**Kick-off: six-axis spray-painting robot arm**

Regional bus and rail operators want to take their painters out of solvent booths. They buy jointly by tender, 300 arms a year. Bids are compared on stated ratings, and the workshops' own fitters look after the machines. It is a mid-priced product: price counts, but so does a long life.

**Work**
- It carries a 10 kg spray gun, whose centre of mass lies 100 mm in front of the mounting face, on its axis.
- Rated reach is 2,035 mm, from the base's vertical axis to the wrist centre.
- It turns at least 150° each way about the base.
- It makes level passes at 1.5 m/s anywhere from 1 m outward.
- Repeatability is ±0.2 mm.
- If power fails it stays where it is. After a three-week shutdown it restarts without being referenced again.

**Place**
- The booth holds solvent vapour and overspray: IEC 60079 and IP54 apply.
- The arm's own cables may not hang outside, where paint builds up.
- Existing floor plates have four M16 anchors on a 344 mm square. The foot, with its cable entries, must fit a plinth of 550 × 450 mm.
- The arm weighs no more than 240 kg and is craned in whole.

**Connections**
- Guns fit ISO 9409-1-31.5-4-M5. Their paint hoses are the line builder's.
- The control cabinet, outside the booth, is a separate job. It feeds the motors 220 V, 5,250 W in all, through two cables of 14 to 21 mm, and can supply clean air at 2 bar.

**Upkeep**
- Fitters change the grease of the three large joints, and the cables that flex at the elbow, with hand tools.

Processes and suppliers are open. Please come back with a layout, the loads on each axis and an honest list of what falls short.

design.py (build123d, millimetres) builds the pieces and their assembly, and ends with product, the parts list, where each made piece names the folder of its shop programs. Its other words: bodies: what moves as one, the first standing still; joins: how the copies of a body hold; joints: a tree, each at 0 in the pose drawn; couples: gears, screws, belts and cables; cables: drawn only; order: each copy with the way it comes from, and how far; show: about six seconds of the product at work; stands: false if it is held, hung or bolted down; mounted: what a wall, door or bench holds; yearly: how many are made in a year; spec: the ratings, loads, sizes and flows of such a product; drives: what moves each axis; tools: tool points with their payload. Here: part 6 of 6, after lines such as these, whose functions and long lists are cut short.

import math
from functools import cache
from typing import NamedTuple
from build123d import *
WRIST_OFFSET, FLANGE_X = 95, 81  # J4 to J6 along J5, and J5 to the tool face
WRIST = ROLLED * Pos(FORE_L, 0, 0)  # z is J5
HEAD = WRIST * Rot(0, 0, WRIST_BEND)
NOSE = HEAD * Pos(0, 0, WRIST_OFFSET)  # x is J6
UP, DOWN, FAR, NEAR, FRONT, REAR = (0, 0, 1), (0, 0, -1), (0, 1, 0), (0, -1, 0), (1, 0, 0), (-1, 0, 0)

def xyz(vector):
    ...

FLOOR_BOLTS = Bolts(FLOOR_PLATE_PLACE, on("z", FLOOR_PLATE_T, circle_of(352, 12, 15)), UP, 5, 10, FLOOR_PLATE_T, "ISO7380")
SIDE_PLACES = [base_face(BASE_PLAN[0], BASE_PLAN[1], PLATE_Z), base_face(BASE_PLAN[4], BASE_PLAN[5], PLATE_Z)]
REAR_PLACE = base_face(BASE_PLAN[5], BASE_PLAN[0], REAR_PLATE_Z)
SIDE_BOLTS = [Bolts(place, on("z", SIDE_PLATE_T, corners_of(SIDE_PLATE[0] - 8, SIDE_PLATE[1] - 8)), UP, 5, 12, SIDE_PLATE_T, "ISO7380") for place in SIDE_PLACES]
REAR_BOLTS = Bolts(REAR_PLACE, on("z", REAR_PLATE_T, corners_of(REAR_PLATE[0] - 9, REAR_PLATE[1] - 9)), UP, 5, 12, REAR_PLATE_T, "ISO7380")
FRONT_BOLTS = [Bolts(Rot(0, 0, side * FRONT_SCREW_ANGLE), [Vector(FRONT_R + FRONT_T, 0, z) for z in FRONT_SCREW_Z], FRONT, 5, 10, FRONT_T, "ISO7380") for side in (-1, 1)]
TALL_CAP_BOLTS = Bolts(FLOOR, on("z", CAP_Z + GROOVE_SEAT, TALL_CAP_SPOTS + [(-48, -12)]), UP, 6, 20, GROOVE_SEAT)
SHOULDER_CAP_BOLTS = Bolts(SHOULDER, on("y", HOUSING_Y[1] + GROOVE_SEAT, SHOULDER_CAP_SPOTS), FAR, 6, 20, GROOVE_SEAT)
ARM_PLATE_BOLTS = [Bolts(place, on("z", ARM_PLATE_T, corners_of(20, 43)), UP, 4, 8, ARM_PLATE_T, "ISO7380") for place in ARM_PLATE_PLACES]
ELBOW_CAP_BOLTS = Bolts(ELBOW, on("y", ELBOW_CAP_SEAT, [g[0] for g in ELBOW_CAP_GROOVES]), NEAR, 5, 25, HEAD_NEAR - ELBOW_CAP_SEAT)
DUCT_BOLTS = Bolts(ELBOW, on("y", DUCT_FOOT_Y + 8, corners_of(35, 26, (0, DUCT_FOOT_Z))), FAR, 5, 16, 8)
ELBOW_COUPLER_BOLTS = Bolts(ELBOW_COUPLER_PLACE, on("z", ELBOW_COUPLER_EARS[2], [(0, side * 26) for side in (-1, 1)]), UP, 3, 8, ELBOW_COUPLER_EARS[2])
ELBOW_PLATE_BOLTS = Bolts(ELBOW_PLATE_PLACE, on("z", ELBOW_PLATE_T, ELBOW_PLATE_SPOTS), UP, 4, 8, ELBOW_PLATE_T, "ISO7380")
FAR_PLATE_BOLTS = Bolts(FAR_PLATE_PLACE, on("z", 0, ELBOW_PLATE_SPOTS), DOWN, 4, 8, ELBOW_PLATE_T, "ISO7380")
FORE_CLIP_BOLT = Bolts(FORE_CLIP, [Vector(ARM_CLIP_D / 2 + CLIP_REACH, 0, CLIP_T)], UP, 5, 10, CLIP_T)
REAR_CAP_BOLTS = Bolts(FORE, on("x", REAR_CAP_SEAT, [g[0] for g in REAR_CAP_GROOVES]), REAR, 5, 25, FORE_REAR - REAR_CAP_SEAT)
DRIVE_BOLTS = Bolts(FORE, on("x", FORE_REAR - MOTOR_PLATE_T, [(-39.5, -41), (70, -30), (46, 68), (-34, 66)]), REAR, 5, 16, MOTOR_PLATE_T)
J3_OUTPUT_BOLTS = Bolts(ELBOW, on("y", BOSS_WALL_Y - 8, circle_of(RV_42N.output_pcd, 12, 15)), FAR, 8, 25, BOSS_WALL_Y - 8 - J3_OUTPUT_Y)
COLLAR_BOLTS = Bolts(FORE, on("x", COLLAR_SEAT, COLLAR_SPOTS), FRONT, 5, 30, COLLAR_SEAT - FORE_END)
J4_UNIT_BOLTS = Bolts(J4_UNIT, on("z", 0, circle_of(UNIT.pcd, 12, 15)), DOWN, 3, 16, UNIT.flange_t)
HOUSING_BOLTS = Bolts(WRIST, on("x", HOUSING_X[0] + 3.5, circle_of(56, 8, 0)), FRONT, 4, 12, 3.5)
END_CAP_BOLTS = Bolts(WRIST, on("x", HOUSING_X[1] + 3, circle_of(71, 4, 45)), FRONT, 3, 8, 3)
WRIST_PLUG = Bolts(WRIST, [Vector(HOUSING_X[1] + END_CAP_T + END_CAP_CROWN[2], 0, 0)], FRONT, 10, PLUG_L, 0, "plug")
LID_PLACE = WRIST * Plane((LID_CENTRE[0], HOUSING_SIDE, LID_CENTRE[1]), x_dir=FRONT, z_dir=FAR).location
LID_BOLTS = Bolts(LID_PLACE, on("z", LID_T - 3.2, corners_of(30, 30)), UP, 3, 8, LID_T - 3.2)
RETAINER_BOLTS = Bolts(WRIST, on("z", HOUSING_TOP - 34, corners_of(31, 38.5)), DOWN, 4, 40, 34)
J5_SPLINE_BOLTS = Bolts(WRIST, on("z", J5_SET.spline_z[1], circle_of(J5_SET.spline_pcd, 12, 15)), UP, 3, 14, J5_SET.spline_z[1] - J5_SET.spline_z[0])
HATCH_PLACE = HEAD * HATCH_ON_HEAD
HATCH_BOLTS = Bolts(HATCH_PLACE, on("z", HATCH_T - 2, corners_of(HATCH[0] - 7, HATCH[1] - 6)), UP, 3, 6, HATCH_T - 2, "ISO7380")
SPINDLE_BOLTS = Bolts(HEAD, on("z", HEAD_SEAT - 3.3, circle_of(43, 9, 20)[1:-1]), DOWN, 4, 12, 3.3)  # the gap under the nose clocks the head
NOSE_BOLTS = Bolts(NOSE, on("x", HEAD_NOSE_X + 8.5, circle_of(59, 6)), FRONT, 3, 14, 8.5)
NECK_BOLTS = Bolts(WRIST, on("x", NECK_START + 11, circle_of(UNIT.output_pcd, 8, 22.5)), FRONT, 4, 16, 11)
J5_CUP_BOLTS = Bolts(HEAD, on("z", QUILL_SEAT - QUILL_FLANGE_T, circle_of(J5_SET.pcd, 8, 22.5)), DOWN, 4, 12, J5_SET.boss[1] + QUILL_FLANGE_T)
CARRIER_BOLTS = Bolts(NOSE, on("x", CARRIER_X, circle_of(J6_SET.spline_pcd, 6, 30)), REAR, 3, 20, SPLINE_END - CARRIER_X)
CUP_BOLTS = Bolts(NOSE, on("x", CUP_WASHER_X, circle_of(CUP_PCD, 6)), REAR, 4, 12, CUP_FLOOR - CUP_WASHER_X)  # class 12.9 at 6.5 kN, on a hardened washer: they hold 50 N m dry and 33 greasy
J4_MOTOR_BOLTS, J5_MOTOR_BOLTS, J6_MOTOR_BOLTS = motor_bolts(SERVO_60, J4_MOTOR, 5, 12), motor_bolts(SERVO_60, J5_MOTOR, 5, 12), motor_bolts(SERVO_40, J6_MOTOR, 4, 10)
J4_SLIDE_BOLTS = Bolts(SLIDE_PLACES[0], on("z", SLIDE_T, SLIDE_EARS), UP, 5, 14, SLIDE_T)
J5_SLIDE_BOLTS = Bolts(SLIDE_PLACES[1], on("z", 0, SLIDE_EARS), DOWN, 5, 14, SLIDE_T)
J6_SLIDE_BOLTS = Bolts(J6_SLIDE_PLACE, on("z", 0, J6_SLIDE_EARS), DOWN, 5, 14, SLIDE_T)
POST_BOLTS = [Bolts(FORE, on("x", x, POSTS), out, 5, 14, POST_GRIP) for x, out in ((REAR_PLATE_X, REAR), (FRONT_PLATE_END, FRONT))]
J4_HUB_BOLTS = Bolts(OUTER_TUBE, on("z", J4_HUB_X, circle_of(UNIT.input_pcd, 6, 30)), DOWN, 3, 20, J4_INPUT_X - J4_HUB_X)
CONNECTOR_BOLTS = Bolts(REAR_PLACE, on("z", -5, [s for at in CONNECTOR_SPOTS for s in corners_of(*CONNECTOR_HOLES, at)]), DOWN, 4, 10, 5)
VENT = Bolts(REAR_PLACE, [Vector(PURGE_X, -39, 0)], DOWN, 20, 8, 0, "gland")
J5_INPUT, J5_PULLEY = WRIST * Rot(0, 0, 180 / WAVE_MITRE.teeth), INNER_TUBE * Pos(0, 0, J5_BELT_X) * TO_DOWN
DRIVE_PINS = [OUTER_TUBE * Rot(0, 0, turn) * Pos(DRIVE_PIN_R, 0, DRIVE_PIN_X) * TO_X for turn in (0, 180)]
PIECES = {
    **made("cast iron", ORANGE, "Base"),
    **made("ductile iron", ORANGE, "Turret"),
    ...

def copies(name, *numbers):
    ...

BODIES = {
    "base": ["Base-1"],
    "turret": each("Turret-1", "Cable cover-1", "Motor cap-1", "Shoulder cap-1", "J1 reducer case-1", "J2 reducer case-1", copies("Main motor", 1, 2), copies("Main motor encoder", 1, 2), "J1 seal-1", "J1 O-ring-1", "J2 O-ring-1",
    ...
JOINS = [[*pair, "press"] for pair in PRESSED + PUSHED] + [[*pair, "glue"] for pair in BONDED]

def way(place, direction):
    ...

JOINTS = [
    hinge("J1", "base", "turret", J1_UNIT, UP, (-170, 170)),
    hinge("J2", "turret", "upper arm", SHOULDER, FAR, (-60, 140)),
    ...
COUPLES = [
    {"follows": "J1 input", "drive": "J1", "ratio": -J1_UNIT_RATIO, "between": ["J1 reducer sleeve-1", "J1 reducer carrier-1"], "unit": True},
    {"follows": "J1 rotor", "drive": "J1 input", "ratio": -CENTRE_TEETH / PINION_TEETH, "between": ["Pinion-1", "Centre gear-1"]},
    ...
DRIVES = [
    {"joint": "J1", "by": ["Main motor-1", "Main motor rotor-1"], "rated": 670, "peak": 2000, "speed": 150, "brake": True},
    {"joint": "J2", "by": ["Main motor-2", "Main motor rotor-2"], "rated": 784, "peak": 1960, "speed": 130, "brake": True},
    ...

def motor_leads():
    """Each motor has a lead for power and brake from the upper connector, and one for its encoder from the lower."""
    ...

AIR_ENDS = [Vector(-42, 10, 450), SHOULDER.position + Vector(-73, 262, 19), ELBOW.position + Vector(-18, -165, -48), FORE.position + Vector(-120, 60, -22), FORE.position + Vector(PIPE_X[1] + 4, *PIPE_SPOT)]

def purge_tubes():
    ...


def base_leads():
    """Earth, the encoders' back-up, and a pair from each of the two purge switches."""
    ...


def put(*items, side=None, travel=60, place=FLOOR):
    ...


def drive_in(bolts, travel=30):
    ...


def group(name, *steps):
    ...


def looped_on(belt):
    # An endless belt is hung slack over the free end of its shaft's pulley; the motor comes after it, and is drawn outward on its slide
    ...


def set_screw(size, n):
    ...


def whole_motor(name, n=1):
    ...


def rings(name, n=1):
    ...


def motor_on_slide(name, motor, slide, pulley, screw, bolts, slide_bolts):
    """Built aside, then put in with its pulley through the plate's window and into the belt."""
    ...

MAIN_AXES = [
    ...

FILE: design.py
    put("Forearm-1", side=FAR, travel=130), drive_in(J3_OUTPUT_BOLTS, 50), put("J3 seal-1", side=FAR),
    # The elbow's short harness is threaded through the loose duct, plugged to the trunk, led up the throat from the open boss, and clamped in the empty forearm
    put("Elbow connector-1", side=FAR, travel=100), drive_in(ELBOW_COUPLER_BOLTS, 70), group("elbow duct", put("Elbow duct-1"), put("J3 wear sleeve-1", side=NEAR)), put("@elbow duct", side=FAR, travel=80), drive_in(DUCT_BOLTS, 70),
    {"put": ["P-clip-1"], "path": [[0, 0, 50], [-120, 0, 0]]}, drive_in(FORE_CLIP_BOLT, 100), put("Purge pipe-1", side=FRONT, travel=700), put(copies("Drive dowel", 1, 2), side=REAR),
]
WRIST_DRIVE = [
    group("wrist drive", put("Bearing plate-1"), put(rings("J4 tube bearing"), side=REAR), put(copies("Drive post", 1, 2, 3), side=REAR), drive_in(POST_BOLTS[1]),
          group("J4 tube", put("J4 tube-1"), group("middle bearing", put(rings("Middle bearing")), put("Middle bush-1", side=FRONT)), put("@middle bearing", side=REAR, travel=400),
                put(rings("J5 tube bearing", 2), side=REAR), put(rings("J5 tube bearing", 3), side=FRONT), put("Pin sleeve-1", side=FRONT)),
          put("@J4 tube", side=FRONT), put("J4 pulley-1", side=REAR, travel=80), set_screw(4, 3),
          looped_on("Belt-1"), *motor_on_slide("J4 motor", whole_motor("Wrist motor", 1), "Motor slide-1", "Motor pulley-1", 1, J4_MOTOR_BOLTS, J4_SLIDE_BOLTS),
          group("J5 tube", put("J5 tube-1"), put(rings("End bearing", 2), side=FRONT), put("Circlip 20-3", side=REAR), put("J5 pulley-1", side=REAR), set_screw(4, 4)), put("@J5 tube", side=REAR, travel=940),
          group("J6 shaft", put("J6 shaft-1"), put("J6 pulley-1", side=REAR), set_screw(4, 6), put("Shaft sleeve-1", side=FRONT, travel=940), put(rings("End bearing", 1), side=FRONT, travel=940), put("Shaft spacer-1", side=FRONT, travel=940),
                *(step for n in (1, 2) for step in (group(f"steady {n}", put(rings("Shaft bearing", n)), put(f"Bush-{n}", side=FRONT)), put(f"@steady {n}", side=FRONT, travel=640), put(f"Shaft spacer-{n + 1}", side=FRONT, travel=640)))),
          put("@J6 shaft", side=REAR, travel=940), looped_on("Belt-2"), looped_on("J6 belt-1"), put("Belt guard-1", side=REAR, travel=80), put("Motor plate-1", side=REAR), drive_in(POST_BOLTS[0]), put("Slot bush-1", side=REAR),
          *motor_on_slide("J5 motor", whole_motor("Wrist motor", 2), "Motor slide-2", "Motor pulley-2", 2, J5_MOTOR_BOLTS, J5_SLIDE_BOLTS),
          *motor_on_slide("J6 motor", whole_motor("J6 motor"), "J6 slide-1", "J6 motor pulley-1", 5, J6_MOTOR_BOLTS, J6_SLIDE_BOLTS)),
    put("@wrist drive", side=REAR, travel=960), drive_in(DRIVE_BOLTS, 100), put(copies("Collar dowel", 1, 2), side=FRONT, travel=130),
    group("collar", put("Collar-1"), put("J4 seal-1", side=FRONT),
          group("J4 unit", put("Strain wave housing-1", "Strain wave output-1", "Strain wave input-1"), put("J4 hub-1", side=REAR), drive_in(J4_HUB_BOLTS), *(put(f"Drive pin-{n + 1}", side=UP, place=place) for n, place in enumerate(DRIVE_PINS))),
          put("@J4 unit", side=REAR), drive_in(J4_UNIT_BOLTS, 50)),
    put("@collar", side=FRONT, travel=170), drive_in(COLLAR_BOLTS, 100),
]
WRIST_HEAD = [
    group("neck", put("Neck-1"), put("J4 wear sleeve-1", side=REAR)), put("@neck", side=FRONT, travel=110), drive_in(NECK_BOLTS, 90),
    put("Circlip 20-1", side=FRONT), put(rings("J5 tube bearing"), side=FRONT), put("Shim-1", side=FRONT), put("Key-1", side=UP, place=WRIST),
    put("Wrist housing-1", side=FRONT), drive_in(HOUSING_BOLTS, 90), put("J5 mitre gear-1", side=FRONT, travel=90), put("Circlip 20-2", side=FRONT, travel=80), put("J6 mitre gear-1", side=FRONT, travel=80), set_screw(3, 1),

    group("head", put("Bearing retainer-1"), put("J5 circular spline-1", side=UP, place=HEAD), drive_in(J5_SPLINE_BOLTS),
          group("spindle", put("Spindle-1"), put(copies("Cup dowel", 1, 2), side=DOWN, place=HEAD), put(rings("J5 bearing"), side=DOWN, place=HEAD), put("Shaft ring 60-1", side=DOWN, place=HEAD)),
          *(put(part, side=UP, place=HEAD) for part in ("@spindle", "J5 snap ring-1", "J5 seal-1", "Wrist head-1")), drive_in(SPINDLE_BOLTS, 50), put("J5 flexspline-1", side=DOWN, place=HEAD),
          group("quill", put("Quill-1"), put(rings("Shaft bearing", 3), side=DOWN, place=HEAD), put(rings("Shaft bearing", 4), side=UP, place=HEAD)), put("@quill", side=DOWN, travel=70, place=HEAD), drive_in(J5_CUP_BOLTS, 50),
          group("J5 input", put("Wave hub-1"), put(rings("Hub bearing", 2), side=UP, place=HEAD), put("Key-2", side=FRONT, place=J5_INPUT),
                *(put(part, side=DOWN, place=HEAD) for part in (rings("Hub bearing", 1), "J5 wave generator-1", "Wave mitre gear-1", "Shaft ring 25-1"))),
          put("@J5 input", side=DOWN, place=HEAD), put("Shaft ring 15-1", side=DOWN, place=HEAD), {"put": ["J6 mitre gear-3"], "path": [way(HEAD, (0, 0, 10)), way(HEAD, (70, 0, 0))]},
          group("cross shaft", put("Cross shaft-1"), put("J6 mitre gear-2", side=DOWN, place=HEAD), set_screw(3, 2)), put("@cross shaft", side=DOWN, travel=90, place=HEAD), set_screw(3, 3)),
    put("@head", side=UP, place=HEAD), drive_in(RETAINER_BOLTS, 70),
    group("nose", put("Nose-1"), put(rings("J6 bearing"), side=FRONT, place=NOSE), put("Snap ring-1", side=FRONT, place=NOSE), put("Tool flange-1", side=FRONT, place=NOSE), put("J6 seal-1", side=FRONT, place=NOSE),
          put("Circlip 25-1", side=REAR, place=NOSE), put("Flexspline-1", side=REAR, place=NOSE), put("Cup washer-1", side=REAR, place=NOSE), drive_in(CUP_BOLTS), put("Circular spline-1", side=REAR, place=NOSE),
          group("J6 input", put("Input carrier-1"), put(rings("Shaft bearing", 5), side=REAR, place=NOSE), put(rings("Shaft bearing", 6), side=FRONT, place=NOSE),
                group("wave generator", put("Input shaft-1"), put("Wave generator-1", side=FRONT, place=NOSE), set_screw(3, 5)), put("@wave generator", side=FRONT, place=NOSE),
                put("J6 mitre gear-4", side=REAR, place=NOSE), set_screw(3, 4)),
          put("@J6 input", side=REAR, place=NOSE), drive_in(CARRIER_BOLTS)),
    put("@nose", side=FRONT, place=NOSE), drive_in(NOSE_BOLTS, 40), put("Hatch-1", side=UP, place=HATCH_PLACE), drive_in(HATCH_BOLTS),
    put("End cap-1", side=FRONT), drive_in(END_CAP_BOLTS, 50), drive_in(WRIST_PLUG, 50), put("Wrist lid-1", side=UP, place=LID_PLACE), drive_in(LID_BOLTS),
]
COVERS = [
    group("connector plate", put("Connector plate-1"), put("Air inlet-1", "Sensor socket-1", side=UP, place=REAR_PLACE), put("Air manifold-1", "Pressure switch-1", "Vent-1", side=DOWN, place=REAR_PLACE),
          put(copies("Connector", 1, 2), side=DOWN, place=REAR_PLACE), drive_in(CONNECTOR_BOLTS, 90), put(copies("Cable gland", 1, 2), side=UP, place=REAR_PLACE)),
    put("Connector gasket-1", side=UP, place=REAR_PLACE), put("@connector plate", side=UP, travel=110, place=REAR_PLACE), drive_in(REAR_BOLTS, 50),
    *(step for n, place in enumerate(SIDE_PLACES) for step in (*(put(f"Side {part}-{n + 1}", side=UP, travel=100, place=place) for part in ("gasket", "plate")), drive_in(SIDE_BOLTS[n], 100))),
    put("Floor gasket-1", side=DOWN), put("Floor plate-1", side=DOWN), drive_in(FLOOR_BOLTS),
    put("Front plate-1", side=FRONT), *(drive_in(bolts, 60) for bolts in FRONT_BOLTS),
    put("Motor cap-1", side=UP, travel=130), drive_in(TALL_CAP_BOLTS, 110), put("Test plug-1", side=UP),
    group("eye", put("Eye post-1"), put("Eye washer-1", side=UP), put("Eye bolt-1", side=UP)), put("@eye", side=UP, travel=100),
    put("Shoulder cap-1", side=FAR, travel=110), drive_in(SHOULDER_CAP_BOLTS, 90), put("Elbow cap-1", side=NEAR, travel=110), drive_in(ELBOW_CAP_BOLTS, 100),
    put("Rear cap-1", side=REAR, travel=130), drive_in(REAR_CAP_BOLTS, 110), put("Elbow gasket-1", side=NEAR, travel=150), put("Elbow plate-1", side=NEAR, travel=150), drive_in(ELBOW_PLATE_BOLTS, 140),
    put("Elbow gasket-2", side=FAR), put("Elbow plate-2", side=FAR), drive_in(FAR_PLATE_BOLTS),
    put(copies("Arm gasket", 1, 2), side=FRONT), put(copies("Arm plate", 1, 2), side=FRONT), *(drive_in(bolts, 50) for bolts in ARM_PLATE_BOLTS),
]

product = {
    "name": "Six-axis spray-painting robot, 10 kg, 2035 mm",
    "yearly": 300,
    "pieces": PIECES,
    "bodies": BODIES,
    "joins": JOINS,
    "joints": JOINTS,
    "couples": COUPLES,
    "drives": DRIVES,
    "tools": [{"on": "Tool flange-1", "at": xyz((NOSE * Pos(FLANGE_X, 0, 0)).position), "payload_kg": 10}],
    # Its two cables enter the base by Ex glands, so that every plug and live contact lies inside the purged room, behind screwed plates.
    # Motor rails, 3 x 220 V from one drive each, by the upper connector (16 A a contact) and the orange leads, whose earth core bonds each motor and its casting:
    #   J1 and J2 10 A, 30 A for 3 s, 1.5 mm2, two contacts a phase; J3 4.4 A, 13 A, 0.75 mm2; J4 and J5 1.6 A, 5 A, 0.5 mm2; J6 1.1 A, 3.3 A, 0.5 mm2.
    # Earth, 2.5 mm2, from the upper connector by the yellow lead to the base's own earth screw.
    # Brake rail, 24 V 3 A from the cabinet's supply, one output and one pair of the same lead for each brake: J1 and J2 0.8 A, J3 0.4 A, J4 to J6 0.3 A.
    # Encoder rail, 5 V 0.15 A each from its drive, with an RS-485 pair and the back-up pair, by the lower connector and the green leads.
    # Back-up rail (Ex ib, IEC 60079-11), 3.6 V 0.3 mA from the battery board's two cells, by the black lead to the lower plug, where it joins the six back-up pairs; it doesn't leave the robot.
    # Purge rail (Ex p, IEC 60079-2), 24 V 10 mA from the purge controller's two intrinsically safe inputs, by the sensor socket and the blue leads to the vent's flow contact and the pressure switch.
    #   The motor, brake and encoder rails stay off until the flow contact has proved 150 l/min for 5 minutes (the five tubes give about 260, the longest 40 to the forearm's 6 l; the arm holds 40 l). The valve then holds 5 mbar, with the vent shut.
    #   Under 1 mbar, or on a broken lead, the controller opens the stop circuit and the contactors of those rails, and a new purge is due.
    # Each lead ends in a keyed plug, whose gland grips it: J1's and J2's flying leads at the connector in the drum, the others at their motors; plug and socket are drawn as one block
    # The wrist's six leads and the forearm's two tubes part at the elbow's connector: the short harness that J3 flexes is changed with the duct, the rear cap and the far plate off, and the drive left in.
    "cables": motor_leads() + base_leads() + purge_tubes(),
    "order": MAIN_AXES + WRIST_DRIVE + WRIST_HEAD + COVERS,
    "show": [
        {"move": {"J1": -35, "J2": 10, "J3": 5, "J4": -44, "J5": 35, "J6": 90}, "seconds": 1},
        {"move": {"J1": 35, "J5": -35}, "seconds": 1.3},
        {"move": {"J2": 18, "J3": 22, "J4": -64, "J6": 0}, "seconds": 0.5},
        {"move": {"J1": -35, "J4": -24, "J5": 42}, "seconds": 1.3},
        {"move": {"J2": 34, "J3": 32, "J4": 6, "J5": 62, "J6": -270}, "seconds": 0.7},
        {"move": {"J1": 35, "J4": 70, "J6": 100}, "seconds": 1.3},
        {"move": {"J1": 0, "J2": 0, "J3": 0, "J4": 0, "J5": 0, "J6": 0}, "seconds": 1},
    ],
    "spec": {
        "grams": 210000,
        "volts": 220, "watts": 5250, "ip": 54, "mates": [["Tool flange-1", "PCD 31.5"]],
        "flows": [{"of": "air", "bar": 0.02, "in": xyz(end), "out": xyz(VENT.places()[0].position), "bore": 8} for end in AIR_ENDS[3:]],  # while purging, from the two farthest tubes' ends back to the vent
    },
    "stands": False,
    "mounted": ["Base-1"],
}
